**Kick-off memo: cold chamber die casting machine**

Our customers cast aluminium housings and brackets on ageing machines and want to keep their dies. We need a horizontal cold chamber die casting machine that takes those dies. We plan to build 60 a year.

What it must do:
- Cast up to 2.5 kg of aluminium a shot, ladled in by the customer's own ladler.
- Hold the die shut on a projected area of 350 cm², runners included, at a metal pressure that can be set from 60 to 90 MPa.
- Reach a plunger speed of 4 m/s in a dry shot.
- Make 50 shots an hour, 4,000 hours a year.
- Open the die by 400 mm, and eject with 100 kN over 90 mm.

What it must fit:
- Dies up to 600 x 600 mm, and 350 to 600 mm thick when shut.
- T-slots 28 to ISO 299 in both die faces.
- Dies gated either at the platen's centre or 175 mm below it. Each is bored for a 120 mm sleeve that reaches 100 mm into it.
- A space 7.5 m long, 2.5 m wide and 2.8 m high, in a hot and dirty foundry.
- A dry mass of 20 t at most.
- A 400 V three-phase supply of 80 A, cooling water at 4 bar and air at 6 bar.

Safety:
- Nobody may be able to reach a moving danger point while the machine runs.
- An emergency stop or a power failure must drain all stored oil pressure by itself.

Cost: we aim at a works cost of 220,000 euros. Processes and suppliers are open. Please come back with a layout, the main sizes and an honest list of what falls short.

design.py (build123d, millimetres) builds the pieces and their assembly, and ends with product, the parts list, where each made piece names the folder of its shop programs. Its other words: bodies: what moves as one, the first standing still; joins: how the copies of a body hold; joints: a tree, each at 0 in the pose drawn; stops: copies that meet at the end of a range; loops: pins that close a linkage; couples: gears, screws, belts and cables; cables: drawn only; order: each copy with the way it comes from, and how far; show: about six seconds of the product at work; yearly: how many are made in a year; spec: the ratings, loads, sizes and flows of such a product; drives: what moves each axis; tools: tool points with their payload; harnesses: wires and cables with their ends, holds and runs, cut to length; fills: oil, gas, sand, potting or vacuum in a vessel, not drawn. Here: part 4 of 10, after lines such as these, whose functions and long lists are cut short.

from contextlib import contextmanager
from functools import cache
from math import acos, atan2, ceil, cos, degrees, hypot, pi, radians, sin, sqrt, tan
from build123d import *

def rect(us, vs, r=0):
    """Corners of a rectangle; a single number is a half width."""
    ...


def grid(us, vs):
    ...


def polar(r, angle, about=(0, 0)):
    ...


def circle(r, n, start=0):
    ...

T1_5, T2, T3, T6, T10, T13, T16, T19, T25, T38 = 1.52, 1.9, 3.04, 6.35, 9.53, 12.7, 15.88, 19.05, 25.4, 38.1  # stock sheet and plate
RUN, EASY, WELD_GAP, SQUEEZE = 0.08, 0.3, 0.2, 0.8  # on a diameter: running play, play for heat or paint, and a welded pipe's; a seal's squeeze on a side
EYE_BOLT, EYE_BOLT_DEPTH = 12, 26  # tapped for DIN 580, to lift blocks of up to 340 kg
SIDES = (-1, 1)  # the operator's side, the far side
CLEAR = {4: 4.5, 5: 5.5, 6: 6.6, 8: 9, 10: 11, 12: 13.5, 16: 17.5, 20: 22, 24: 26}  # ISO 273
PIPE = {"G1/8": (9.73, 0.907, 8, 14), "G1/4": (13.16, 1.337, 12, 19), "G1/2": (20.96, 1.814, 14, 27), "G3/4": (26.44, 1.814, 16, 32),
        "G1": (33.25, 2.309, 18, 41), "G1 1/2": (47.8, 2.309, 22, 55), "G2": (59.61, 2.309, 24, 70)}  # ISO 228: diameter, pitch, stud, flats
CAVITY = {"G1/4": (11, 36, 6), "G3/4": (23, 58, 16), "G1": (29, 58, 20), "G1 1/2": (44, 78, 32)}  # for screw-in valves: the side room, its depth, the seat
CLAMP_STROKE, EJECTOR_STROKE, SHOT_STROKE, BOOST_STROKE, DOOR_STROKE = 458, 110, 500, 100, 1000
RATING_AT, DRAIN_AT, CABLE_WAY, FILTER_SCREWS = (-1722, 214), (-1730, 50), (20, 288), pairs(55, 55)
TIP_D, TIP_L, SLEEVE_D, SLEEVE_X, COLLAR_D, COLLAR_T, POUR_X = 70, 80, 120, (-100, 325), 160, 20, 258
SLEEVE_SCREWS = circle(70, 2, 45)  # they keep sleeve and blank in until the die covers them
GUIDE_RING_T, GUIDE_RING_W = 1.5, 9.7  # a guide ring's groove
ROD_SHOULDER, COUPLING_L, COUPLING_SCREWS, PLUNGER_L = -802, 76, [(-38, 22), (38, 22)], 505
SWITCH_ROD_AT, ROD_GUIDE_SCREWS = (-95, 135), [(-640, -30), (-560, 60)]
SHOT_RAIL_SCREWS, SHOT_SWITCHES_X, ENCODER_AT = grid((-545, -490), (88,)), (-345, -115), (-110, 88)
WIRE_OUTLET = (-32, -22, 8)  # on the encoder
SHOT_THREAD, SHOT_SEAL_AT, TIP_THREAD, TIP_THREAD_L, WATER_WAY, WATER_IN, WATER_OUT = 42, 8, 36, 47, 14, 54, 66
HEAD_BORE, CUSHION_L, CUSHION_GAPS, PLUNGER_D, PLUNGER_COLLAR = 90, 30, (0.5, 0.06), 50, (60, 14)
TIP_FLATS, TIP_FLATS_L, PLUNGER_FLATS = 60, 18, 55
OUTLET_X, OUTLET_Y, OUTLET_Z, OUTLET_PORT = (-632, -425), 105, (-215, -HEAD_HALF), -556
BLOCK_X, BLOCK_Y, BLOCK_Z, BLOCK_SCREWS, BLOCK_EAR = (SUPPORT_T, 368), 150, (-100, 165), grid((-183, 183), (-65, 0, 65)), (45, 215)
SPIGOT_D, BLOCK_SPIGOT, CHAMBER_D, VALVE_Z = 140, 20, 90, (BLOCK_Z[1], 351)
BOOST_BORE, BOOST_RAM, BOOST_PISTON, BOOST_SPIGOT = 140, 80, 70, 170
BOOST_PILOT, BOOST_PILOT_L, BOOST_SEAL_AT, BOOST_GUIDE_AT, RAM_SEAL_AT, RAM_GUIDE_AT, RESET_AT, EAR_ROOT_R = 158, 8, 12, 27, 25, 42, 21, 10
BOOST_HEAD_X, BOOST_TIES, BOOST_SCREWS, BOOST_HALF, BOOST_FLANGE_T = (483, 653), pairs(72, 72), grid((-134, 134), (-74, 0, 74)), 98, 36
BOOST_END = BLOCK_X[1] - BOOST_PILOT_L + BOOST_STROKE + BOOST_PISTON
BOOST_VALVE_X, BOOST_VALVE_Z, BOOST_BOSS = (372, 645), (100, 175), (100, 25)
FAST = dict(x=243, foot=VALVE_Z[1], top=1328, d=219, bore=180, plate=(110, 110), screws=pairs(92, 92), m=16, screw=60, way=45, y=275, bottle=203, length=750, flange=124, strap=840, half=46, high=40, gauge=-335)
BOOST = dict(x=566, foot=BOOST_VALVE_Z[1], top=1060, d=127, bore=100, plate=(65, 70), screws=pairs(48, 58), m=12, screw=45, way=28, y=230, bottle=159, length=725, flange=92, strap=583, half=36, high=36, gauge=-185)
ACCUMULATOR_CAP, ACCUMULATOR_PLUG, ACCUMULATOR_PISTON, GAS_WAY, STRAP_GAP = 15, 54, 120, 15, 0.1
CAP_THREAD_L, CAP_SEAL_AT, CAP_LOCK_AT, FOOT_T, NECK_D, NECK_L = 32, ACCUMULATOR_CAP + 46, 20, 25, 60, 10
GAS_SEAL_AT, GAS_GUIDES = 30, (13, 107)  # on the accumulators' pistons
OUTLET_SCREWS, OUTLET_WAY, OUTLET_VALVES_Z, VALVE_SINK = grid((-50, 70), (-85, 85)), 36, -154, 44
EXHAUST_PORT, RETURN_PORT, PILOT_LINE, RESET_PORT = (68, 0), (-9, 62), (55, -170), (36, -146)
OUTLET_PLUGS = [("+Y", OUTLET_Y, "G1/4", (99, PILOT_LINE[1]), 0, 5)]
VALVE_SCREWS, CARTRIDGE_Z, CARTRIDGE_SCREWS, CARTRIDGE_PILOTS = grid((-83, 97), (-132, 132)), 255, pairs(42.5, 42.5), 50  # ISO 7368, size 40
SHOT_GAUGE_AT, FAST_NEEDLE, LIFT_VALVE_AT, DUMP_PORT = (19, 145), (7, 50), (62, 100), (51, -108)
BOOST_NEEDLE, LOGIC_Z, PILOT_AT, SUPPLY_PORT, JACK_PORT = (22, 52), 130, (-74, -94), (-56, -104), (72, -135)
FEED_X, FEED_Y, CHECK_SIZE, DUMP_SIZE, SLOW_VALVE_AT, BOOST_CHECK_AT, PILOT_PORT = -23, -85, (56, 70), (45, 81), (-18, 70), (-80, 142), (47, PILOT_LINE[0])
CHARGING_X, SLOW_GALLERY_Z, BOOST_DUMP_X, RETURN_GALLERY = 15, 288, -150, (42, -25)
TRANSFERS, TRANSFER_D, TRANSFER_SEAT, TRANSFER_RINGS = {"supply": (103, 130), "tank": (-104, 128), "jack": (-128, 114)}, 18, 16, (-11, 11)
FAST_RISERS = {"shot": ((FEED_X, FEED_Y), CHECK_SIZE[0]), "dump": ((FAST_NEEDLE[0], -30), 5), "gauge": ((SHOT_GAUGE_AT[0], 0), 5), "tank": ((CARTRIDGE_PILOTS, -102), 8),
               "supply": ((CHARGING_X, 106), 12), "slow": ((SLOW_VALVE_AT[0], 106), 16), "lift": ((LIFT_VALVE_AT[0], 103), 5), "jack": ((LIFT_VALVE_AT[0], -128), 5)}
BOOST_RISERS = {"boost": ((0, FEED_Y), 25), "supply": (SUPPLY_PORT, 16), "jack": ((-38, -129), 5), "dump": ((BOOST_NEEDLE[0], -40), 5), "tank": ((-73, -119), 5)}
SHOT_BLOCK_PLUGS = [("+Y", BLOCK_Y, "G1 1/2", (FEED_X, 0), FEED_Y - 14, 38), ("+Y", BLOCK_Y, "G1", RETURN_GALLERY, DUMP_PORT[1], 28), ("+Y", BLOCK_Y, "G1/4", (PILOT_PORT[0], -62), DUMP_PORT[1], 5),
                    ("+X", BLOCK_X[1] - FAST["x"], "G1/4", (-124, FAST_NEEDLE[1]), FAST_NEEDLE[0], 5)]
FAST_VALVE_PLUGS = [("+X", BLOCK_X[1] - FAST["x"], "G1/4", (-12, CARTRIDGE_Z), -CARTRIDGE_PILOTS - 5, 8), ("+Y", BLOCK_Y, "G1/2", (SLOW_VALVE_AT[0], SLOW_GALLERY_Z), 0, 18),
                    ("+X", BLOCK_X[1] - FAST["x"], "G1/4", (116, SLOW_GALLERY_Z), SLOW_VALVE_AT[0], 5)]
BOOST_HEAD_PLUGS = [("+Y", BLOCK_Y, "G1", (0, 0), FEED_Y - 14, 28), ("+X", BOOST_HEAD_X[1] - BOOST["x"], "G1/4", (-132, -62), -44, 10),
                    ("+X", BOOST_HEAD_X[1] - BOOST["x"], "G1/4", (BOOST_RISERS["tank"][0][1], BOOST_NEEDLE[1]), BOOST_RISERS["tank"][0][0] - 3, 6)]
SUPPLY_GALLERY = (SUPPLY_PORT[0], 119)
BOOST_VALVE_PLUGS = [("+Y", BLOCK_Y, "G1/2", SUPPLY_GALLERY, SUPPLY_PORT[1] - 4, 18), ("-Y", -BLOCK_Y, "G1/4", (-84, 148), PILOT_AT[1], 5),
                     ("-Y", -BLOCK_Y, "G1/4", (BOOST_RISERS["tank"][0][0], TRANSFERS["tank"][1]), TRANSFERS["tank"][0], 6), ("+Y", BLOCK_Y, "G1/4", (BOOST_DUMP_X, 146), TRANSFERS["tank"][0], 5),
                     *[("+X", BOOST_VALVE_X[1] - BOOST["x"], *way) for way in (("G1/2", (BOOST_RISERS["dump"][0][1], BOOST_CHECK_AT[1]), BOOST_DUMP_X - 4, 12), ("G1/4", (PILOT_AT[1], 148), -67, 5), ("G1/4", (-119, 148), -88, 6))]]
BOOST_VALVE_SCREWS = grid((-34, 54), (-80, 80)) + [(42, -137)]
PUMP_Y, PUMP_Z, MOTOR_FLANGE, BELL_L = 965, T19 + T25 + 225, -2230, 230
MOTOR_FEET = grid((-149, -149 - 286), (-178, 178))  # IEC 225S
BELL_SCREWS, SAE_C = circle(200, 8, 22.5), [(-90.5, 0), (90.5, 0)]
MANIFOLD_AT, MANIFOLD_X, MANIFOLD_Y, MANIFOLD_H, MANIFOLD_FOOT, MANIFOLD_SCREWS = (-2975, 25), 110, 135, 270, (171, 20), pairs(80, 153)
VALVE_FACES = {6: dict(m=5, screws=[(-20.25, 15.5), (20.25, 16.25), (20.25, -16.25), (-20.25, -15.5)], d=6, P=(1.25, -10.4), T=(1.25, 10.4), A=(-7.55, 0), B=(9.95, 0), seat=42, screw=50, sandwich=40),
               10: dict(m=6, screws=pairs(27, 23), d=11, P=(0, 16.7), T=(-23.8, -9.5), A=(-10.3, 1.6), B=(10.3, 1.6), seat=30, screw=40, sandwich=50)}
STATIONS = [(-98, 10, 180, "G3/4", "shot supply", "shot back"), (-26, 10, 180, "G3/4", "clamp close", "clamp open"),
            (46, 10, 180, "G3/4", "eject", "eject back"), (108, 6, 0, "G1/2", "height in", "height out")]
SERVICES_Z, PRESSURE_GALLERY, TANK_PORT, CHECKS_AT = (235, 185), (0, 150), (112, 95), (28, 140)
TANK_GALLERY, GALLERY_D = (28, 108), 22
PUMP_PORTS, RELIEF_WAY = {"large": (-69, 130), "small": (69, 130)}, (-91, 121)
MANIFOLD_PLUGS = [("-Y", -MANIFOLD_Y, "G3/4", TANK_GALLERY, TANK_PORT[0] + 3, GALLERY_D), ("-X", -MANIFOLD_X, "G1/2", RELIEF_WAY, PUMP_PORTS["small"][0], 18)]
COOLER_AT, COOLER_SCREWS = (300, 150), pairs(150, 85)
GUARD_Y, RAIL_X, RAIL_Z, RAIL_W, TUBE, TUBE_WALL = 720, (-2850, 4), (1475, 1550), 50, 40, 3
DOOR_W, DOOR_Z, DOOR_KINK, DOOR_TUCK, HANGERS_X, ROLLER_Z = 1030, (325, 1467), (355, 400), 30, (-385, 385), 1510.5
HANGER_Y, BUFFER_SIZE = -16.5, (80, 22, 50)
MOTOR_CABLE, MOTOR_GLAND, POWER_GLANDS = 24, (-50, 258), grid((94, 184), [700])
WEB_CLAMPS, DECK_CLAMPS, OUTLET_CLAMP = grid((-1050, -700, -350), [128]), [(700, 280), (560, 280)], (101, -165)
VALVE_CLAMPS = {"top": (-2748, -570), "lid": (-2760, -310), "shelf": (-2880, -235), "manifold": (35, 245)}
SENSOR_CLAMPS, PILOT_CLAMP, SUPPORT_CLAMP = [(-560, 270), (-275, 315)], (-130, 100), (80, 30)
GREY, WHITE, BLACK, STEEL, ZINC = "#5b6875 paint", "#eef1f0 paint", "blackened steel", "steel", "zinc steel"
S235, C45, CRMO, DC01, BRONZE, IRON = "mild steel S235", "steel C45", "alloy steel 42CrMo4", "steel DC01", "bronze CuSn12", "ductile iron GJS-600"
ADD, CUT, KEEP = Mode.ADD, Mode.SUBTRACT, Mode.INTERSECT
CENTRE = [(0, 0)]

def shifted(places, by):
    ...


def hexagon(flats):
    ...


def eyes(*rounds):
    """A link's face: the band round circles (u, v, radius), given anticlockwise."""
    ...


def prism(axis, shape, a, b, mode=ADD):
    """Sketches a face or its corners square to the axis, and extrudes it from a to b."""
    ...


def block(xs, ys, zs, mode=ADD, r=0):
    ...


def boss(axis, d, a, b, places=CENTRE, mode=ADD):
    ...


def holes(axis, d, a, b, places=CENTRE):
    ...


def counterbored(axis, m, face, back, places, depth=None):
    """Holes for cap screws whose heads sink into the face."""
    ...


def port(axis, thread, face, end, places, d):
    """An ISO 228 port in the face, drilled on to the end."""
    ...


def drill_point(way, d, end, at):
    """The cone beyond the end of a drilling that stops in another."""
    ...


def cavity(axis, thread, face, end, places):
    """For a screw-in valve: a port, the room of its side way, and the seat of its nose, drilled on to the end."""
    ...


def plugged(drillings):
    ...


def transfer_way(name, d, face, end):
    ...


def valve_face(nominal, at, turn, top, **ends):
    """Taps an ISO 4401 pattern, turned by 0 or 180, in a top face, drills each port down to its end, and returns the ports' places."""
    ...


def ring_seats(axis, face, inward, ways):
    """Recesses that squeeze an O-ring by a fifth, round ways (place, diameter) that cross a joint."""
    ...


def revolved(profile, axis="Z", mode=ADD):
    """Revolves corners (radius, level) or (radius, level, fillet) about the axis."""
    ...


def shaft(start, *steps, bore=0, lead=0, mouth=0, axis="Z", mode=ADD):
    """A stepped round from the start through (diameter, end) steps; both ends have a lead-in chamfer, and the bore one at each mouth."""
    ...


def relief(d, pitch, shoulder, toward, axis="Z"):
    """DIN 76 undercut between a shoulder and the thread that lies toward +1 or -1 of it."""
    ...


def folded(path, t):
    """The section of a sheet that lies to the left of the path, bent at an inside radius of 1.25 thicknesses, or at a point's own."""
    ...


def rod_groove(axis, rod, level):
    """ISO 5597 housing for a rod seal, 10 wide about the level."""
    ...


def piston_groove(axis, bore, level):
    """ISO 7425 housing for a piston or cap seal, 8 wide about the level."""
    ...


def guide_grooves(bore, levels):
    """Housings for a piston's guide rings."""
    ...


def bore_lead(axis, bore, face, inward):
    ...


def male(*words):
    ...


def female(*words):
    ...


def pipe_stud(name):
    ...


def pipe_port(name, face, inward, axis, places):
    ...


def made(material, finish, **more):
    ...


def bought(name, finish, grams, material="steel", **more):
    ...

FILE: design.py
@made(S235, "#c3cbd1 paint", threads=female(20, 1.5, 0, T6, "Z", [ENCODER_AT]))
def make_shot_switch_rail():
    z = SWITCH_ROD_AT[1]
    with BuildPart() as p:
        prism("Z", [(-565, 72), (-470, 72), (-470, z - 20), (-142, z - 20), (-142, 62, 8), (-78, 62, 8), (-78, z + 26, 8), (-565, z + 26, 8)], 0, T6)
        block((-440, -100), (z - 9.5, z + 9.5), (0, T6), CUT, r=9)
        holes("Z", CLEAR[8], 0, T6, SHOT_RAIL_SCREWS)
        holes("Z", 20, 0, T6, [ENCODER_AT])
    return p.part


@bought("draw-wire encoder 24 V, 1250 mm, 10 m/s, M20x1.5 nose", "#e6e8e4 paint", 250, "aluminium", threads=male(20, 1.5, 0, -10))
def make_stroke_encoder():
    with BuildPart() as p:
        shaft(-10, (20, 0), (56, 40), lead=1.5)
        boss("X", 8, 0, WIRE_OUTLET[0], [WIRE_OUTLET[1:]])
    return p.part


@made(C45, GREY)
def make_outlet_block():
    """In a shot the return line is at tank, and the logic valve lets the rod side out. To draw the plunger back, that line holds the logic valve shut,
    opens the return valve, and feeds the rod side through a check valve, which keeps the shot's back pressure off both pilots. Origin: on the shot axis."""
    (x0, x1), (low, top), z = (x - OUTLET_PORT for x in OUTLET_X), OUTLET_Z, OUTLET_VALVES_Z
    with BuildPart() as p:
        block((x0, x1), OUTLET_Y, OUTLET_Z, r=5)
        counterbored("Z", 12, low, top, OUTLET_SCREWS, VALVE_SINK)
        holes("Y", 6, -OUTLET_Y, 16 - OUTLET_Y, [OUTLET_CLAMP])
        # The rod side, which is also joined to the room behind the intensifier's step
        holes("Z", OUTLET_WAY, top, z - 18)
        ring_seats("Z", top, -1, [((0, 0), OUTLET_WAY)])
        cavity("X", "G1 1/2", x1, 0, [(0, z)])
        port("Z", "G2", low, z, [EXHAUST_PORT], 28)
        port("Y", "G3/4", OUTLET_Y, 0, [RESET_PORT], 15)
        # The return line, ahead of its check valve
        cavity("Y", "G3/4", OUTLET_Y, 0, [(RETURN_PORT[0], z)])
        port("Z", "G3/4", low, z, [RETURN_PORT], 19)
        port("X", "G1/4", x1, RETURN_PORT[0], [PILOT_LINE], 11)
        plugged(OUTLET_PLUGS)
    return p.part


POUR_HOLE = rect((POUR_X - 32, POUR_X + 32), 23, 22)


@made("tool steel H13", BLACK)
def make_shot_sleeve():
    with BuildPart() as p:
        shaft(SLEEVE_X[0], (SLEEVE_D - RUN, 0), (COLLAR_D - 0.5, COLLAR_T), (SLEEVE_D - RUN, SLEEVE_X[1]), bore=TIP_D, lead=2, axis="X")
        for face, s in zip((0, COLLAR_T), SIDES):  # rounded undercuts keep cracks from starting at the collar
            r = SLEEVE_D / 2
            revolved([(r + 1, face), (r - 2, face, 1.6), (r - 2, face + 4 * s, 1.6), (r + 1, face + 12 * s)], "X", CUT)
        prism("Z", POUR_HOLE, 0, SLEEVE_D, CUT)
        counterbored("X", 8, 0, COLLAR_T, SLEEVE_SCREWS)
    return p.part


@made(C45, BLACK)
def make_seat_blank():
    """Closes the sleeve seat that is not in use"""
    with BuildPart() as p:
        shaft(0, (COLLAR_D - 0.5, COLLAR_T), (SLEEVE_D - RUN, 40), lead=1, axis="X")
        counterbored("X", 8, 0, COLLAR_T, SLEEVE_SCREWS)
    return p.part


def spanner_flats(across, zs):
    for s in SIDES:
        block(across, (s * across / 2, s * across), zs, CUT)


@made(IRON, STEEL, threads=female(TIP_THREAD, 2, 0, TIP_THREAD_L))
def make_plunger_tip():
    """It is changed between the open die's halves: the plunger is run out, uncoupled, and pushed on until its flats show"""
    with BuildPart() as p:
        shaft(0, (TIP_D - RUN, TIP_L), lead=1.5)
        holes("Z", TIP_THREAD, 0, TIP_THREAD_L)
        holes("Z", 30, TIP_THREAD_L, TIP_L - 16)  # water chamber
        ring_seats("Z", 0, 1, [((0, 0), TIP_THREAD)])
        spanner_flats(TIP_FLATS, (0, TIP_FLATS_L))
    return p.part


PLUNGER_END = PLUNGER_L + TIP_THREAD_L - 6


@made(CRMO, STEEL, threads=male(TIP_THREAD, 2, PLUNGER_L, PLUNGER_END))
def make_plunger_rod():
    """It is fitted with the die. Water goes to the tip through the inner tube, and comes back round it"""
    collar, wide = PLUNGER_COLLAR
    with BuildPart() as p:
        shaft(0, PLUNGER_COLLAR, (PLUNGER_D, PLUNGER_L - wide), (collar, PLUNGER_L), (TIP_THREAD, PLUNGER_END), bore=WATER_WAY, lead=1.5)
        relief(TIP_THREAD, 2, PLUNGER_L, 1)
        spanner_flats(PLUNGER_FLATS, (PLUNGER_L - wide, PLUNGER_L))
    return p.part


@made("stainless steel 304", STEEL)
def make_water_tube():
    with BuildPart() as p:
        shaft(WATER_IN + 3 - COUPLING_L - T19, (8, PLUNGER_END + 14), bore=6)
    return p.part


# ======================================================================== valve blocks and intensifier
@made(CRMO, GREY)
def make_shot_block():
    """The chamber behind the shot piston. Origin: on the axis, under the first accumulator."""
    (x0, x1), (low, top) = (x - FAST["x"] for x in BLOCK_X), BLOCK_Z
    riser = lambda name, end: holes("Z", FAST_RISERS[name][1], top, end, [FAST_RISERS[name][0]])
    with BuildPart() as p:
        block((x0, x1), BLOCK_Y, BLOCK_Z)
        block((x0, x0 + BLOCK_EAR[0]), BLOCK_EAR[1], low)
        shaft(x0 - BLOCK_SPIGOT, (SPIGOT_D - RUN, x0 + 2), lead=1.5, axis="X")
        piston_groove("X", SPIGOT_D, x0 - BLOCK_SPIGOT / 2)
        holes("X", CHAMBER_D, x0 - BLOCK_SPIGOT, x1 - 70)
        holes("X", BOOST_RAM + EASY, x1 - 70, x1)
        holes("X", BOOST_PILOT, x1, x1 - BOOST_PILOT_L)
        ring_seats("X", x1, -1, [((0, 0), BOOST_PILOT)])
        holes("X", BOOST_RAM + 2 * GUIDE_RING_T, *[x1 - RAM_GUIDE_AT + s * GUIDE_RING_W / 2 for s in SIDES])
        rod_groove("X", BOOST_RAM, x1 - RAM_SEAL_AT)
        holes("X", CLEAR[24], x0, x0 + BLOCK_EAR[0], BLOCK_SCREWS)
        holes("X", 20, x1, x1 - 38, BOOST_TIES)
        holes("Z", 16, top, top - 38, VALVE_SCREWS)
        # From the fast shot valve through the check valve, and from the accumulator through the slow shot valve
        riser("shot", top - CHECK_SIZE[1])
        holes("Z", 40, top, -22, [(FEED_X, FEED_Y)])
        riser("slow", SLOW_VALVE_AT[1])
        riser("supply", TRANSFERS["supply"][1])
        cavity("Y", "G3/4", BLOCK_Y, FEED_Y, [SLOW_VALVE_AT])
        # To the tank through the return valve. The return line's pressure opens it
        port("Z", "G2", low, low + PIPE["G2"][2] + DUMP_SIZE[1], [DUMP_PORT], DUMP_SIZE[0])
        holes("Z", 38, low, FAST_NEEDLE[1] + 6, [DUMP_PORT])
        riser("tank", FAST_NEEDLE[1])
        port("Z", "G1/4", low, low + 43, [PILOT_PORT], 6)
        # Gauge, the accumulator's dump valve, and the jack's hand valve
        port("Y", "G1/4", -BLOCK_Y, 5, [SHOT_GAUGE_AT], 6)
        riser("gauge", 0)
        for at, name in ((FAST_NEEDLE, "dump"), (LIFT_VALVE_AT, "lift")):
            cavity("Y", "G1/4", -BLOCK_Y, FAST_RISERS[name][0][1] + 4, [at])
            riser(name, at[1])
        riser("jack", LIFT_VALVE_AT[1])
        for name, d in (("supply", 16), ("tank", 11), ("jack", 6)):
            transfer_way(name, d, x1, FAST_RISERS[name][0][0] - d / 2 - 1)
        plugged(SHOT_BLOCK_PLUGS)
        drill_point("-Y", 28, DUMP_PORT[1], RETURN_GALLERY)
        drill_point("-Z", FAST_RISERS["supply"][1], TRANSFERS["supply"][1], FAST_RISERS["supply"][0])
        ring_seats("Z", top, -1, FAST_RISERS.values())
    return p.part


@bought("insert check valve size 40, 450 bar", STEEL, 800)
def make_check_valve():
    with BuildPart() as p:
        shaft(0, CHECK_SIZE, bore=36, lead=1)
    return p.part


@bought("insert check valve size 25, opened by a pilot, 450 bar", STEEL, 480)
def make_return_valve():
    with BuildPart() as p:
        shaft(0, DUMP_SIZE, bore=30, lead=1)
        holes("Y", 26, 0, DUMP_SIZE[0], [(0, 51)])
    return p.part


@made(C45, BLACK)
def make_transfer_tube():
    """Carries oil across the gap between two blocks"""
    half = TRANSFER_SEAT + (BOOST_VALVE_X[0] - BLOCK_X[1]) / 2 - 0.1
    with BuildPart() as p:
        shaft(-half, (TRANSFER_D - RUN, half), bore=11, lead=1)
        for z in TRANSFER_RINGS:
            shaft(z - 1.4, (TRANSFER_D + 1, z + 1.4), bore=TRANSFER_D - 3, mode=CUT)
    return p.part


def neck_seat(row, end):
    """Takes an accumulator's foot, and leads its oil down to the valve."""
    holes("Z", NECK_D, row["foot"], row["foot"] - NECK_L - 1)
    holes("Z", row["way"], row["foot"], end)
    ring_seats("Z", row["foot"], -1, [((0, 0), NECK_D)])
    holes("Z", row["m"], row["foot"], row["foot"] + FOOT_T - row["screw"] - 7, row["screws"])

@made(C45, GREY)
def make_fast_valve_block():
    """Origin: the shot block's."""
    (low, top), z = VALVE_Z, CARTRIDGE_Z
    with BuildPart() as p:
        block((BLOCK_X[0] + 3 - FAST["x"], BLOCK_X[1] - FAST["x"]), BLOCK_Y, VALVE_Z, r=4)
        counterbored("Z", 16, top, low, VALVE_SCREWS, VALVE_SINK)
        holes("Z", EYE_BOLT, top, top - EYE_BOLT_DEPTH, grid([0], (20 - BLOCK_Y, BLOCK_Y - 20)))
        neck_seat(FAST, z - 22)
        for d, depth in ((75, 87), (55, 105), (40, BLOCK_Y)):  # cavity ISO 7368, size 40
            holes("Y", d, -BLOCK_Y, depth - BLOCK_Y, [(0, z)])
        holes("Y", 20, -BLOCK_Y, 36 - BLOCK_Y, shifted(CARTRIDGE_SCREWS, (0, z)))
        holes("Y", 6, -BLOCK_Y, -12, [(-CARTRIDGE_PILOTS, z)])  # X, from the accumulator
        holes("Y", 6, -BLOCK_Y, FAST_RISERS["tank"][0][1], [(CARTRIDGE_PILOTS, z)])  # Y, to the tank
        holes("Z", 40, low, z, [(FEED_X, FEED_Y)])
        for name, end in (("dump", z), ("supply", z), ("tank", SLOW_GALLERY_Z), ("slow", SLOW_GALLERY_Z)):
            holes("Z", FAST_RISERS[name][1], low, end + 5, [FAST_RISERS[name][0]])
        cavity("Y", "G3/4", BLOCK_Y, 0, [(CHARGING_X, z)])  # the charging check valve
        cavity("Y", "G1/4", BLOCK_Y, FAST_RISERS["tank"][0][1] - 2, [(CARTRIDGE_PILOTS, SLOW_GALLERY_Z)])  # the dump valve
        plugged(FAST_VALVE_PLUGS)
        drill_point("-Y", 18, 0, (SLOW_VALVE_AT[0], SLOW_GALLERY_Z))
        drill_point("-Y", CAVITY["G3/4"][2], 0, (CHARGING_X, z))
        drill_point("+Z", FAST_RISERS["slow"][1], SLOW_GALLERY_Z + 5, FAST_RISERS["slow"][0])
    return p.part


SHOT_VALVE = "2/2 cartridge valve size 40, cover with stroke limiter and NG6 face for its pilot"
COVER_HALF, COVER_T, COVER_GRIP = 62.5, 50, 24
PILOT_SCREWS = shifted([(-u, -v) for u, v in VALVE_FACES[6]["screws"]], (0, COVER_T / 2))


@bought(SHOT_VALVE, "#8d9098 paint", 7000, threads=female(20, 1.5, 62, 32) + female(5, 0.8, COVER_HALF, COVER_HALF - 12, "X", PILOT_SCREWS))
def make_fast_shot_valve():
    with BuildPart() as p:
        block(COVER_HALF, COVER_HALF, (0, COVER_T), r=6)
        shaft(-105, (55, -87), (62, -42), (75, 0), (50, 62))
        holes("Z", 38, -105, -48)
        holes("Y", 30, -40, 40, [(0, -65)])
        holes("Z", 20, 5, 62)
        holes("Z", 27, 5, 32)
        counterbored("Z", 20, COVER_T, 0, CARTRIDGE_SCREWS, COVER_T - COVER_GRIP)
        holes("X", 5, COVER_HALF, COVER_HALF - 12, PILOT_SCREWS)
        holes("X", 6, COVER_HALF, COVER_HALF - 15, [(-u, COVER_T / 2 - v) for u, v in map(VALVE_FACES[6].get, "PTAB")])
    return p.part


@bought(SHOT_VALVE, STEEL, 140, threads=male(20, 1.5, 26, 68) + female(6, 1, 78, 62))
def make_speed_spindle():
    with BuildPart() as p:
        shaft(20, (26, 26), (20, 68))
        block(6, 6, (68, 78))
        holes("Z", 6, 62, 78)
    return p.part


DIAL_BEAD = 60.8


@bought("hand wheel 120, square hole 12", "black plastic", 220, "PA6")
def make_speed_wheel():
    with BuildPart() as p:
        revolved([(0, 68), (22, 68), (48, 76), (60, 76, 6), (60, 94, 6), (46, 94, 5), (44, 84), (34, 84), (34, 92), (30, 92), (30, 84), (0, 84)])
        block(6, 6, (68, 79), CUT)
        holes("Z", CLEAR[6], 79, 84)
        holes("Z", DIAL_BEAD, 84, 87)
    return p.part


@bought("turn counter 60 for a hand wheel", "white plastic", 45, "ABS")
def make_speed_dial():
    with BuildPart() as p:
        shaft(84, (DIAL_BEAD, 87), (60, 98), lead=1)
        holes("Z", 14, 84, 92)
    return p.part


def ear_room(s):
    """What is milled away beside the intensifier's barrel, up to an ear's rounded root."""
    ear = BOOST_HEAD_X[0] - BLOCK_X[1] - BOOST_FLANGE_T
    return [(s * BOOST_HALF, -30), (s * 2 * BOOST_HALF, -30), (s * 2 * BOOST_HALF, ear), (s * BOOST_HALF, ear, EAR_ROOT_R)]


@made(CRMO, GREY)
def make_intensifier_barrel():
    """z = 0 lies on the shot block, in which its pilot centres it."""
    flange, end, start = BOOST_HEAD_X[0] - BLOCK_X[1], BOOST_END - BLOCK_X[1], 0.5 - BOOST_PILOT_L
    with BuildPart() as p:
        block(BLOCK_Y - 2, BOOST_HALF, (0, flange))
        for s in SIDES:
            prism("Y", ear_room(s), -BOOST_HALF, BOOST_HALF, CUT)
        shaft(start, (BOOST_PILOT - RUN, flange), (BOOST_SPIGOT - RUN, end), lead=1.5)
        holes("Z", BOOST_BORE, start, end)
        holes("Z", BOOST_BORE + 4, start, RESET_AT + 5)  # lets the oil at the step when the piston is right forward
        bore_lead("Z", BOOST_BORE, end, -1)
        piston_groove("Z", BOOST_SPIGOT, end - 15)
        counterbored("Z", 20, flange, 0, BOOST_TIES)
        holes("Z", CLEAR[16], flange - BOOST_FLANGE_T, flange, BOOST_SCREWS)
        port("X", "G3/4", BOOST_HALF, 0, [(0, RESET_AT)], 15)  # the oil that draws the plunger back also resets the piston
    return p.part


@made(CRMO, "chrome")
def make_intensifier_piston():
    with BuildPart() as p:
        shaft(0, (BOOST_BORE - EASY, BOOST_PISTON), (BOOST_RAM - RUN, BOOST_PISTON + BOOST_STROKE + 60), lead=2)
        shaft(BOOST_PISTON, (BOOST_RAM + 1, BOOST_PISTON + 4), bore=BOOST_RAM - 1, mode=CUT)  # the wheel's run-out
        piston_groove("Z", BOOST_BORE, BOOST_SEAL_AT)
        guide_grooves(BOOST_BORE, [BOOST_GUIDE_AT])
    return p.part


@made(C45, "#75828e paint")
def make_intensifier_head():
    """Origin: on the axis, under the second accumulator."""
    (x0, x1, floor), top = (x - BOOST["x"] for x in (*BOOST_HEAD_X, BOOST_END)), BOOST_VALVE_Z[0]
    with BuildPart() as p:
        block((x0, x1), BLOCK_Y, top, r=4)
        boss("X", BOOST_BOSS[0], x1, x1 + BOOST_BOSS[1])
        holes("X", BOOST_SPIGOT, x0, floor)
        bore_lead("X", BOOST_SPIGOT, x0, 1)
        holes("X", CHAMBER_D, floor, 20)
        holes("X", 16, x0, x0 + 31, BOOST_SCREWS)
        holes("Z", 12, top, top - 28, BOOST_VALVE_SCREWS)
        for name, end in (("boost", 0), ("jack", -62), ("dump", BOOST_NEEDLE[1]), ("tank", BOOST_NEEDLE[1])):
            holes("Z", BOOST_RISERS[name][1], top, end, [BOOST_RISERS[name][0]])
        cavity("Y", "G1/4", -BLOCK_Y, BOOST_RISERS["dump"][0][1] + 4, [BOOST_NEEDLE])  # from the accumulator to the tank
        port("Z", "G3/4", -top, top, [SUPPLY_PORT], BOOST_RISERS["supply"][1])
        port("Z", "G1/4", -top, -52, [JACK_PORT], 6)
        plugged(BOOST_HEAD_PLUGS)
        ring_seats("Z", top, -1, BOOST_RISERS.values())
    return p.part


@made(C45, "#75828e paint")
def make_boost_valve_block():
    """At rest the pilot valve holds the logic valve shut from B, and drains the intensifier from A. Origin: the head's."""
    (x0, x1), (low, top) = (x - BOOST["x"] for x in BOOST_VALVE_X), BOOST_VALVE_Z
    with BuildPart() as p:
        block((x0, x1), BLOCK_Y, BOOST_VALVE_Z, r=4)
        counterbored("Z", 12, top, low, BOOST_VALVE_SCREWS)
        neck_seat(BOOST, LOGIC_Z)
        cavity("Y", "G1 1/2", -BLOCK_Y, 16, [(0, LOGIC_Z)])
        cavity("Y", "G3/4", BLOCK_Y, -48, [BOOST_CHECK_AT])
        cavity("Z", "G1/4", top, TRANSFERS["tank"][1], [(BOOST_DUMP_X, TRANSFERS["tank"][0])])
        for name, end in (("boost", LOGIC_Z), ("supply", 122), ("jack", TRANSFERS["jack"][1]), ("dump", BOOST_CHECK_AT[1]), ("tank", TRANSFERS["tank"][1])):
            holes("Z", BOOST_RISERS[name][1], low, end, [BOOST_RISERS[name][0]])
        drill_point("+Z", BOOST_RISERS["supply"][1], 122, SUPPLY_PORT)
        drill_point("-Y", 18, SUPPLY_PORT[1] - 4, SUPPLY_GALLERY)
        drill_point("-Y", CAVITY["G3/4"][2], -48, BOOST_CHECK_AT)
        drill_point("+X", 16, SUPPLY_PORT[0] + 8, TRANSFERS["supply"])
        ports = valve_face(6, PILOT_AT, 180, top, P=BOOST_CHECK_AT[1] - 4, T=TRANSFERS["tank"][1], A=144, B=144)
        holes("Y", 5, 0, ports["P"][1], [(ports["P"][0], BOOST_CHECK_AT[1])])
        for name, d, end in (("supply", 16, SUPPLY_PORT[0] + 8), ("tank", 11, ports["T"][0] + 3.5), ("jack", 6, -34)):
            transfer_way(name, d, x0, end)
        drill_point("+X", 11, ports["T"][0] + 3.5, TRANSFERS["tank"])
        plugged(BOOST_VALVE_PLUGS)
        holes("Z", 6, BOOST_VALVE_Z[1], BOOST_VALVE_Z[1] - 14, [PILOT_CLAMP])
    return p.part


def cartridge(name):
    """A screw-in valve's hexagon, stud and cage; its nose sits in the cavity's seat."""
    (d, _, stud, flats), (_, depth, nose) = PIPE[name], CAVITY[name]
    prism("Z", hexagon(flats), 0, 16)
    shaft(-depth - 8, (nose, -stud), (d, 1), lead=1)
    holes("Z", 0.75 * nose, -depth - 8, 27 - depth)
    holes("Y", 0.625 * nose, -nose, nose, [(0, 14 - depth)])


def solenoid_cartridge(name):
    with BuildPart() as p:
        cartridge(name)
        shaft(15, (18, 20), (38, 68), (20, 80), lead=1)
        block(14, (0, 46), (30, 58), r=3)  # plug, form A
    return p.part


def check_cartridge(name):
    with BuildPart() as p:
        cartridge(name)
    return p.part


@bought("screw-in logic valve G1 1/2, pilot operated, 350 bar", ZINC, 1000, threads=pipe_stud("G1 1/2"))
def make_logic_valve():
    with BuildPart() as p:
        cartridge("G1 1/2")
        shaft(-48, (CAVITY["G1 1/2"][0], -38), lead=1)  # parts the pilot's room from the side port
        shaft(15, (30, 30), (14, 48), lead=1)
    return p.part


@bought("screw-in check valve G3/4, 350 bar", ZINC, 220, threads=pipe_stud("G3/4"))
def make_charging_check():
    return check_cartridge("G3/4")


@bought("screw-in proportional poppet valve G3/4, 450 bar, tight both ways, solenoid 24 V 22 W", ZINC, 650, threads=pipe_stud("G3/4"))
def make_slow_shot_valve():
    return solenoid_cartridge("G3/4")


@bought("screw-in pressure reducing valve G3/4, seat type, with check valve, set by hand from 70 to 140 bar", ZINC, 420, threads=pipe_stud("G3/4"))
def make_boost_reducer():
    """It charges the second accumulator, and so sets the casting pressure"""
    with BuildPart() as p:
        cartridge("G3/4")
        shaft(15, (26, 58), (10, 72), (36, 90), lead=1)
        prism("Z", hexagon(17), 58, 64)  # lock nut
    return p.part


@bought("screw-in poppet valve G1/4, open without current, orifice 2, solenoid 24 V 8 W", "#35508c paint", 260, threads=pipe_stud("G1/4"))
def make_dump_valve():
    with BuildPart() as p:
        needle()
        shaft(11, (13, 15), (32, 52), (16, 60), lead=1)
        block(11, (0, 40), (22, 46), r=3)  # plug, form B
    return p.part


def needle():
    """The hexagon and stud of a hand valve, and its stem, which stands shut on the cavity's seat."""
    prism("Z", hexagon(19), 0, 12)
    shaft(-CAVITY["G1/4"][1], (7.5, -12), (PIPE["G1/4"][0], 1))


@bought("needle valve cartridge G1/4, 450 bar", ZINC, 150, threads=pipe_stud("G1/4"))
def make_needle_valve():
    with BuildPart() as p:
        needle()
        shaft(11, (12, 55), (26, 70), lead=1)
    return p.part


@bought("hand valve cartridge G1/4 with star knob", "#e9e9e6 paint", 220, threads=pipe_stud("G1/4"))
def make_lift_valve():
    with BuildPart() as p:
        needle()
        shaft(11, (12, 100))
        prism("Z", [(*polar(11 if k % 2 else 34, 45 * k), 4) for k in range(8)], 100, 112)
    return p.part


@bought("pressure gauge 63, 0 to 600 bar, back entry G1/4", "#f2f2ee paint", 300, threads=pipe_stud("G1/4"))
def make_shot_gauge():
    with BuildPart() as p:
        shaft(-12, (PIPE["G1/4"][0], 0), (16, 100), (64, 128), lead=1)
        holes("Z", 56, 126, 128)
    return p.part


VALVE_BODIES = {6: (34, 23, 50, 44, 95), 10: (50, 35, 75, 62, 140)}  # half length, half width, height, coil, reach


def spool_valve(nominal, coils=SIDES):
    """ISO 4401 directional valve with its own O-rings; the spool lies along x."""
    face, (body, half, high, coil, end) = VALVE_FACES[nominal], VALVE_BODIES[nominal]
    with BuildPart() as p:
        block(body, half, (0, high), r=3)
        for s in coils:
            boss("X", coil, 0, s * (end - 12), [(0, high / 2 + 1)])
            boss("X", coil / 2, 0, s * end, [(0, high / 2 + 1)])
            block((s * (body + 6), s * (body + 36)), 14, (high / 2, high + 28), r=3)  # plugs, form A
        counterbored("Z", face["m"], high, 0, face["screws"], high - face["seat"])
        holes("Z", face["d"], 0, high / 3, [face[name] for name in "PTAB"])
    return p.part


@bought("directional valve NG10, five chambers, 160 l/min, 4/3, closed centre, two solenoids 24 V 30 W", "#26282c paint", 5500, "cast iron")
def make_main_valve():
    return spool_valve(10)


@bought("directional valve NG10, five chambers, 160 l/min, 4/3, A and B to T in the centre, two solenoids 24 V 30 W", "#26282c paint", 5500, "cast iron")
def make_shot_line_valve():
    """At rest it drains both lines, so that no pilot of the shot end stays under pressure."""
    return spool_valve(10)


def sandwich_valve(nominal, *steps):
    """ISO 4401 plate that lies under a directional valve; steps are the (diameter, reach) of what stands out of its ends."""
    face, (body, half, *_) = VALVE_FACES[nominal], VALVE_BODIES[nominal]
    high = face["sandwich"]
    with BuildPart() as p:
        block(body, half, (0, high), r=3)
        for d, reach in steps:
            boss("X", d, 0, reach, [(0, high / 2)])
        holes("Z", CLEAR[face["m"]], 0, high, face["screws"])
        holes("Z", face["d"], 0, high, [face[name] for name in "PTAB"])
    return p.part


SHUT_OFF_REACH = 130


@bought("sandwich shut-off valve NG10 in P, pilot operated, spring closed, with position switch, solenoid 24 V 8 W", "#26282c paint", 3600, "cast iron")
def make_guard_valve():
    """While a door is open it keeps the oil from the clamp's valve, whatever that valve's spool does."""
    return sandwich_valve(10, (44, SHUT_OFF_REACH - 20), (20, SHUT_OFF_REACH), (36, -75))


@bought("sandwich pressure reducing valve NG6 in P, set to 88 bar", "#26282c paint", 1100, "cast iron")
def make_height_reducer():
    """It keeps the height motor to its rated torque when it stalls."""
    return sandwich_valve(6, (28, 75), (10, 95))


@bought("directional valve NG6, 4/3, closed centre, throttle insert 1.5 in P, two solenoids 24 V 30 W", "#26282c paint", 2000, "cast iron")
def make_height_valve():
    """Its throttle passes 11 l/min, which moves the rear platen at 3 mm/s."""
    return spool_valve(6)


@bought("directional valve NG6, 4/2, spring return, solenoid 24 V 30 W", "#35508c paint", 1500, "cast iron")
def make_pilot_valve():
    """Without current it leads P to B, which holds its main valve shut, and A to T."""
    return spool_valve(6, [-1])


# ======================================================================== accumulators
def cap_thread(row):
    return row["bore"] + 8


def barrel_length(row):
    return row["top"] - row["foot"] - FOOT_T - ACCUMULATOR_CAP


def barrel_threads(row):
    return female(cap_thread(row), 3, 0, CAP_THREAD_L + 2) + female(cap_thread(row), 3, barrel_length(row), barrel_length(row) - CAP_THREAD_L - 2)


def cap_threads(row):
    return male(cap_thread(row), 3, ACCUMULATOR_CAP, ACCUMULATOR_CAP + CAP_THREAD_L)


def cap_lock(row):
    return [(0, barrel_length(row) - CAP_LOCK_AT)]


def flange_screws(row):
    return circle(row["flange"] / 2 - 14, 4, 45)


def accumulator_barrel(row):
    """It is screwed tight on its foot. Its cap is turned back by less than a quarter, until the bridge lies across the machine, and is locked by a set screw."""
    length = barrel_length(row)
    with BuildPart() as p:
        shaft(0, (row["d"], length), bore=row["bore"], lead=1.5)
        for end, s in zip((length, 0), SIDES):
            holes("Z", cap_thread(row), end, end + s * (CAP_THREAD_L + 2))
            bore_lead("Z", row["bore"], end + s * (CAP_THREAD_L + 2), s)
        holes("X", 8, 0, row["d"], cap_lock(row))
    return p.part


def accumulator_cap(row, foot=False):
    """z = 0 is a cap's outer face; a foot has a thicker, square flange, which is bolted to the valve block."""
    steps = [(row["d"], ACCUMULATOR_CAP), (cap_thread(row), ACCUMULATOR_CAP + CAP_THREAD_L), (row["bore"] - RUN, ACCUMULATOR_CAP + ACCUMULATOR_PLUG)]
    with BuildPart() as p:
        if foot:
            sole = ACCUMULATOR_CAP - FOOT_T
            shaft(sole - NECK_L, (NECK_D - RUN, sole), *steps, lead=1)
            block(*row["plate"], (sole, ACCUMULATOR_CAP), r=10)
            holes("Z", row["way"], sole - NECK_L, steps[-1][1])
            holes("Z", CLEAR[row["m"]], sole, ACCUMULATOR_CAP, row["screws"])
        else:
            shaft(0, *steps, bore=20, lead=1)
            holes("Z", 12, 0, 28, flange_screws(row))
        relief(cap_thread(row), 3, ACCUMULATOR_CAP, 1)
        piston_groove("Z", row["bore"], CAP_SEAL_AT)
    return p.part


def accumulator_piston(row):
    with BuildPart() as p:
        shaft(0, (row["bore"] - EASY, ACCUMULATOR_PISTON), lead=2)  # in warm oil it grows twice as much as its barrel
        holes("Z", row["bore"] - 40, 30, ACCUMULATOR_PISTON)
        piston_groove("Z", row["bore"], GAS_SEAL_AT)
        guide_grooves(row["bore"], GAS_GUIDES)
    return p.part


def gas_ways(row):
    return [((0, y), 20) for y in (-row["y"], 0, row["y"])]


def gas_bridge(row):
    """Joins the accumulator's gas side to both bottles."""
    end, ys = row["y"] + row["flange"] / 2 + 12, (-row["y"], 0, row["y"])
    with BuildPart() as p:
        block(row["half"], end, (0, row["high"]), r=8)
        for s in SIDES:
            port("Y", "G1/4", s * end, 0, [(0, GAS_WAY)], 11)
        port("Z", "G1/4", row["high"], GAS_WAY, [(0, row["gauge"])], 9)
        holes("Z", 20, 0, GAS_WAY + 7, grid([0], ys))
        ring_seats("Z", 0, 1, gas_ways(row))
        counterbored("Z", 12, row["high"], 0, [q for y in ys for q in shifted(flange_screws(row), (0, y))])
    return p.part


def bottle_strap(row):
    """Half of the band that ties the bottles to the accumulator."""
    rounds, gap, ear = [(-row["y"], row["bottle"] / 2), (0, row["d"] / 2), (row["y"], row["bottle"] / 2)], STRAP_GAP, row["y"] + row["bottle"] / 2 + 40
    path, splay = [(gap, ear)], radians(11)
    for y, r in rounds[::-1]:
        foot = (r - gap * sin(splay)) / cos(splay)
        path += [(gap, y + foot), (r / sin(splay), y, r), (gap, y - foot)]
    with BuildPart() as p:
        prism("Z", folded(path + [(gap, -ear)], T3), -16, 16)
        holes("X", CLEAR[8], 0, gap + T3, strap_screws(row))
    return p.part


def strap_screws(row):
    return grid([s * y for s in SIDES for y in (row["y"] + row["bottle"] / 2 + 25, (row["d"] / 2 + row["y"] - row["bottle"] / 2) / 2)], [0])


@made(CRMO, GREY, threads=barrel_threads(FAST))
def make_fast_barrel():
    return accumulator_barrel(FAST)


@made(CRMO, GREY, threads=barrel_threads(BOOST))
def make_boost_barrel():
    return accumulator_barrel(BOOST)


@made(CRMO, GREY, threads=cap_threads(FAST))
def make_fast_foot():
    return accumulator_cap(FAST, foot=True)


@made(CRMO, GREY, threads=cap_threads(BOOST))
def make_boost_foot():
    return accumulator_cap(BOOST, foot=True)


@made(CRMO, GREY, threads=cap_threads(FAST))
def make_fast_cap():
    return accumulator_cap(FAST)


@made(CRMO, GREY, threads=cap_threads(BOOST))
def make_boost_cap():
    return accumulator_cap(BOOST)


@made("aluminium 7075-T6", "aluminium")
def make_fast_piston():
    return accumulator_piston(FAST)


@made("aluminium 7075-T6", "aluminium")
def make_boost_piston():
    return accumulator_piston(BOOST)


@made(C45, GREY)
def make_fast_bridge():
    return gas_bridge(FAST)


@made(C45, GREY)
def make_boost_bridge():
    return gas_bridge(BOOST)


@made(S235, WHITE)
def make_fast_strap():
    return bottle_strap(FAST)


@made(S235, WHITE)
def make_boost_strap():
    return bottle_strap(BOOST)


def gas_bottle(row, foot):
    """It hangs from its flange at z = 0; foot is the outline below the shell."""
    r, flange, low = row["bottle"] / 2, row["flange"] / 2, -row["length"]
    with BuildPart() as p:
        revolved([(0, 0), (flange, 0), (flange, -34, 3), (flange - 16, -34), (flange - 16, -44), (r, -44 - 0.36 * r, 0.7 * r), *[(x, low + z, *f) for x, z, *f in foot], (0, low)])
        revolved([(0, 0), (10, 0), (10, -56), (r - 10, -56 - 0.45 * r, 0.6 * r), (r - 10, low + 130, 0.6 * r), (0, low + 90)], mode=CUT)
        holes("Z", 12, 0, -26, flange_screws(row))
    return p.part


@bought("nitrogen bottle 16 l, 203 across, 250 bar, flanged", GREY, 40000, threads=female(12, 1.75, 0, -26, "Z", flange_screws(FAST)))
def make_fast_bottle():
    return gas_bottle(FAST, [(FAST["bottle"] / 2, 92, 85), (36, 68), (36, 60), (50, 60, 3), (50, 36), (46, 34), (50, 32), (50, 12, 3), (18, 12), (18, 0)])


@bought("nitrogen bottle 9 l, 159 across, 250 bar, flanged", GREY, 27000, threads=female(12, 1.75, 0, -26, "Z", flange_screws(BOOST)))
def make_boost_bottle():
    return gas_bottle(BOOST, [(BOOST["bottle"] / 2, 122, 45), (16, 72), (16, 58), (38, 58, 3), (38, 38), (34, 36), (38, 34), (38, 14, 3), (12, 14), (12, 0)])


@bought("nitrogen charging valve G1/4 with cap", "brass", 60, "brass", threads=pipe_stud("G1/4"))
def make_charging_valve():
    with BuildPart() as p:
        prism("Z", hexagon(19), 0, 8)
        shaft(-12, (PIPE["G1/4"][0], 1), (15, 20), lead=1)
    return p.part


@bought("gas safety valve G1/4, set to 160 bar", "brass", 90, "brass", threads=pipe_stud("G1/4"))
def make_safety_valve():
    with BuildPart() as p:
        prism("Z", hexagon(19), 0, 8)
        shaft(-12, (PIPE["G1/4"][0], 1), (18, 36), lead=1)
    return p.part


COCK, COCK_H, COCK_STEM, COCK_FLAT = "gauge cock G1/4 with knob, 400 bar", 32, 8, 3


@bought(COCK, BLACK, 190, threads=pipe_stud("G1/4") + pipe_port("G1/4", COCK_H, -1, "Z", CENTRE))
def make_gauge_cock():
    with BuildPart() as p:
        block(14, 14, (0, COCK_H), r=2)
        boss("Z", PIPE["G1/4"][0], -12, 0)
        boss("Y", COCK_STEM, 0, -40, [(0, 10)])
        block(COCK_STEM, (-40, -28), (10 + COCK_FLAT, 10 + COCK_STEM), CUT)  # the flat that the knob turns it by
        port("Z", "G1/4", COCK_H, -12, CENTRE, 4)
    return p.part


@bought(COCK, "#7fd0e0 plastic", 14, "PA6")
def make_cock_knob():
    with BuildPart() as p:
        prism("Z", [(*polar(13 if k % 2 else 19, 30 * k), 3) for k in range(12)], 0, 16)
        holes("Z", COCK_STEM, 0, 12)
        block(COCK_STEM / 2, (COCK_FLAT, COCK_STEM), (0, 12))
    return p.part


@bought("pressure gauge 63, 0 to 250 bar, bottom entry G1/4", "#f2f2ee paint", 220, "aluminium", threads=pipe_stud("G1/4"))
def make_gas_gauge():
    dial = [(0, 60)]
    with BuildPart() as p:
        shaft(-12, (PIPE["G1/4"][0], 0), (16, 30), lead=1)
        boss("Y", 70, -14, 14, dial)
        holes("Y", 63, -14, -12, dial)
    return p.part

# ======================================================================== power unit
MAIN_MOTOR = "three-phase motor IEC 225S B35, 400 V 37 kW, 1480 rpm"
PUMP = "double vane pump 60 + 28 cm3, 175 bar, SAE C"
PUMP_L, PUMP_OUTLETS = 275, [(75, 0), (215, 0)]


@bought(MAIN_MOTOR, GREY, 285000, "cast iron", threads=female(16, 2, 0, -22, "X", BELL_SCREWS) + female(40, 1.5, -130, -145, "X", [MOTOR_GLAND]))
def make_pump_motor():
    """Origin: on the axis, in the flange's face."""
    with BuildPart() as p:
        prism("X", [polar(r, 12 * k + a) for k in range(30) for r, a in ((195, -2), (220, -1), (220, 1), (195, 2))], -520, -70)
        revolved([(0, 5), (175, 5), (175, 0), (225, 0), (225, -22), (165, -22), (190, -70), (190, -520), (222, -520), (222, -680, 50), (0, -680)], "X")
        for s in SIDES:
            block((-480, -105), (s * 120, s * 215), (-225, -197))
            block((-400, -185), (s * 110, s * 150), (-200, -130))
        block((-330, -130), 100, (180, 290), r=14)  # terminal box
        holes("X", 60.2, 5, -560)
        holes("X", 40, -130, -200, [MOTOR_GLAND])
        holes("X", 16, 0, -22, BELL_SCREWS)
        holes("Z", 19, -225, -197, MOTOR_FEET)
        holes("Z", 44, -197, -90, MOTOR_FEET)
    return p.part


@bought(MAIN_MOTOR, STEEL, 15600)
def make_pump_motor_shaft():
    with BuildPart() as p:
        shaft(-560, (60, 140), lead=1, axis="X")
        block((15, 130), 9, (0, 34))  # key 18 x 11
    return p.part


@bought("bell housing 450, IEC 225 to SAE C", "aluminium", 14000, "aluminium", threads=female(16, 2, BELL_L, BELL_L - 28, "X", SAE_C))
def make_bell_housing():
    with BuildPart() as p:
        revolved([(175.05, 0), (225, 0), (225, 20), (180, 20), (118, BELL_L), (63.55, BELL_L), (63.55, BELL_L - 28), (112, BELL_L - 28), (170, 8), (175.05, 8)], "X")
        holes("X", CLEAR[16], 0, 20, BELL_SCREWS)
        holes("X", 16, BELL_L, BELL_L - 28, SAE_C)
    return p.part


@bought("jaw coupling size 55, bores 60 and 31.75, keyed", BLACK, 7000, threads=female(10, 1.5, 34.4, 60, "Z", [(90, 0)]))
def make_pump_coupling():
    with BuildPart() as p:
        shaft(60, (120, 140), (112, 165), (120, 190), (80, 220), lead=2, axis="X")
        holes("X", 60, 60, 145)
        holes("X", 31.75, 145, 220)
        block((60, 145), 9, (0, 34.4), CUT)
        block((165, 220), 3.97, (0, 19.6), CUT)
        holes("Z", 10, 0, 60, [(90, 0)])
    return p.part


@bought(PUMP, "#35508c paint", 33000, "cast iron", threads=pipe_port("G1", 85, -1, "Z", PUMP_OUTLETS) + pipe_port("G2", PUMP_L, -1, "X", CENTRE))
def make_pump():
    with BuildPart() as p:
        prism("X", eyes((-90.5, 0, 20), (0, -5, 70), (90.5, 0, 20), (0, 5, 70)), 0, 18)
        shaft(-9, (127, 0), (130, 50), axis="X")
        prism("X", rect(72, 85, 25), 45, PUMP_L)
        holes("X", 31.9, -9, 100)
        holes("X", 60.2, 69.9, 100.1)
        holes("X", CLEAR[16], 0, 18, SAE_C)
        port("Z", "G1", 85, 45, PUMP_OUTLETS, 24)
        port("X", "G2", PUMP_L, 200, CENTRE, 48)
    return p.part


@bought(PUMP, STEEL, 1450)
def make_pump_shaft():
    with BuildPart() as p:
        shaft(-56, (31.75, 70), (60, 100), lead=1, axis="X")
        block((-52, -14), 3.97, (0, 19.3))
    return p.part


@made(C45, "#3c454e paint")
def make_manifold():
    """Each pump's oil passes a check valve to the pressure gallery, or its relief valve to the tank gallery. Origin: the middle of the underside."""
    x, y, top = MANIFOLD_X, MANIFOLD_Y, MANIFOLD_H
    with BuildPart() as p:
        block(x, y, (0, top))
        block(x, MANIFOLD_FOOT[0], (0, MANIFOLD_FOOT[1]))
        holes("Z", CLEAR[12], 0, MANIFOLD_FOOT[1], MANIFOLD_SCREWS)
        holes("Z", EYE_BOLT, top, top - EYE_BOLT_DEPTH, grid((-80, 80), [10]))
        holes("Y", 6, -y, 14 - y, [VALVE_CLAMPS["manifold"]])
        for s, at in zip(SIDES, PUMP_PORTS.values()):
            port("Y", "G1", y, 0, [at], CAVITY["G1"][2])
            cavity("Y", "G1", -y, 0, [at])
            cavity("X", "G1", s * x, 0, [CHECKS_AT])
        port("Y", "G3/4", -y, STATIONS[-1][0] - 6, [PRESSURE_GALLERY], GALLERY_D)
        port("X", "G1", -x, TANK_GALLERY[0] + 4, [TANK_PORT], 24)
        drill_point("+X", 24, TANK_GALLERY[0] + 4, TANK_PORT)
        plugged(MANIFOLD_PLUGS)
        for way, _, _, at, end, d in MANIFOLD_PLUGS:
            drill_point("+" + way[1], d, end, at)
        for at, nominal, turn, thread, *_ in STATIONS:
            near, far = "BA" if turn else "AB"
            ports = valve_face(nominal, (0, at), turn, top, P=PRESSURE_GALLERY[1], T=(TANK_GALLERY if turn else TANK_PORT)[1], **dict(zip((near, far), SERVICES_Z)))
            for name, z in zip((near, far), SERVICES_Z):
                port("X", thread, -x, ports[name][0] + 2, [(at, z)], nominal + 2)
                drill_point("+X", nominal + 2, ports[name][0] + 2, (at, z))
    return p.part


@bought("screw-in check valve G1, 350 bar", ZINC, 360, threads=pipe_stud("G1"))
def make_pump_check():
    return check_cartridge("G1")


@bought("screw-in proportional relief valve G1, 140 bar at most, unloaded without current, solenoid 24 V 22 W", ZINC, 800, threads=pipe_stud("G1"))
def make_relief_valve():
    return solenoid_cartridge("G1")


@bought("pressure gauge 63, 0 to 250 bar, back entry on an adaptor G3/4", "#f2f2ee paint", 380, threads=pipe_stud("G3/4"))
def make_oil_gauge():
    with BuildPart() as p:
        prism("Z", hexagon(32), 0, 10)
        shaft(-16, (PIPE["G3/4"][0], 1), (16, 22), (64, 50), lead=1)
        holes("Z", 56, 48, 50)
    return p.part


COOLER_PORTS, COOLER_PORT_FACE, COOLER_FOOT = [(-200, 0), (120, 0)], 170, 8


@bought("shell and tube oil cooler, 12 kW, water side G3/4", GREY, 16000, threads=pipe_port("G1", COOLER_PORT_FACE, -1, "Z", COOLER_PORTS) + pipe_port("G3/4", -285, 1, "X", grid((-35, 35), [85])))
def make_oil_cooler():
    with BuildPart() as p:
        boss("X", 125, -250, 250, [(0, 85)])
        for s in SIDES:
            boss("X", 150, s * 250, s * 285, [(0, 85)])
            block((s * 130, s * 170), 100, (0, COOLER_FOOT))
            block((s * 130, s * 170), 35, (0, 40))
        boss("Z", 52, 85, COOLER_PORT_FACE, COOLER_PORTS)
        port("Z", "G1", COOLER_PORT_FACE, 120, COOLER_PORTS, 24)
        port("X", "G3/4", -285, -250, grid((-35, 35), [85]), 19)
        holes("Z", CLEAR[8], 0, COOLER_FOOT, COOLER_SCREWS)
    return p.part


@bought("tank-top return filter, 250 l/min, 20 micron", "aluminium", 3200, "aluminium", threads=pipe_port("G1", 68, -1, "Y", [(0, 32)]))
def make_return_filter():
    with BuildPart() as p:
        shaft(-240, (110, 0), (120, 58), lead=3)
        block(68, 68, (0, 10), r=10)
        block(28, (0, 68), (0, 56))
        holes("Z", CLEAR[8], 0, 10, FILTER_SCREWS)
        holes("Z", 60, -240, 50)
        port("Y", "G1", 68, 0, [(0, 32)], 24)
    return p.part


@bought("filler breather G1 1/2, 10 micron", "black plastic", 200, "PA6", threads=pipe_stud("G1 1/2"))
def make_breather():
    with BuildPart() as p:
        shaft(-22, (PIPE["G1 1/2"][0], 0), (58, 15), (80, 60), lead=2)
    return p.part


# ======================================================================== guards
DOOR_ROLLER_D = 2 * (ROLLER_Z - RAIL_Z[0] - TUBE_WALL)
BUFFERS_X = (HANGERS_X[0] - DOOR_W / 2 - DOOR_STROKE - (DOOR_ROLLER_D + BUFFER_SIZE[0]) / 2, HANGERS_X[1] - DOOR_W / 2 + (DOOR_ROLLER_D + BUFFER_SIZE[0]) / 2)
TRACK_Y = GUARD_Y - 32  # the rollers' middle plane
RAIL_SLIT = (-20, -TUBE_WALL)
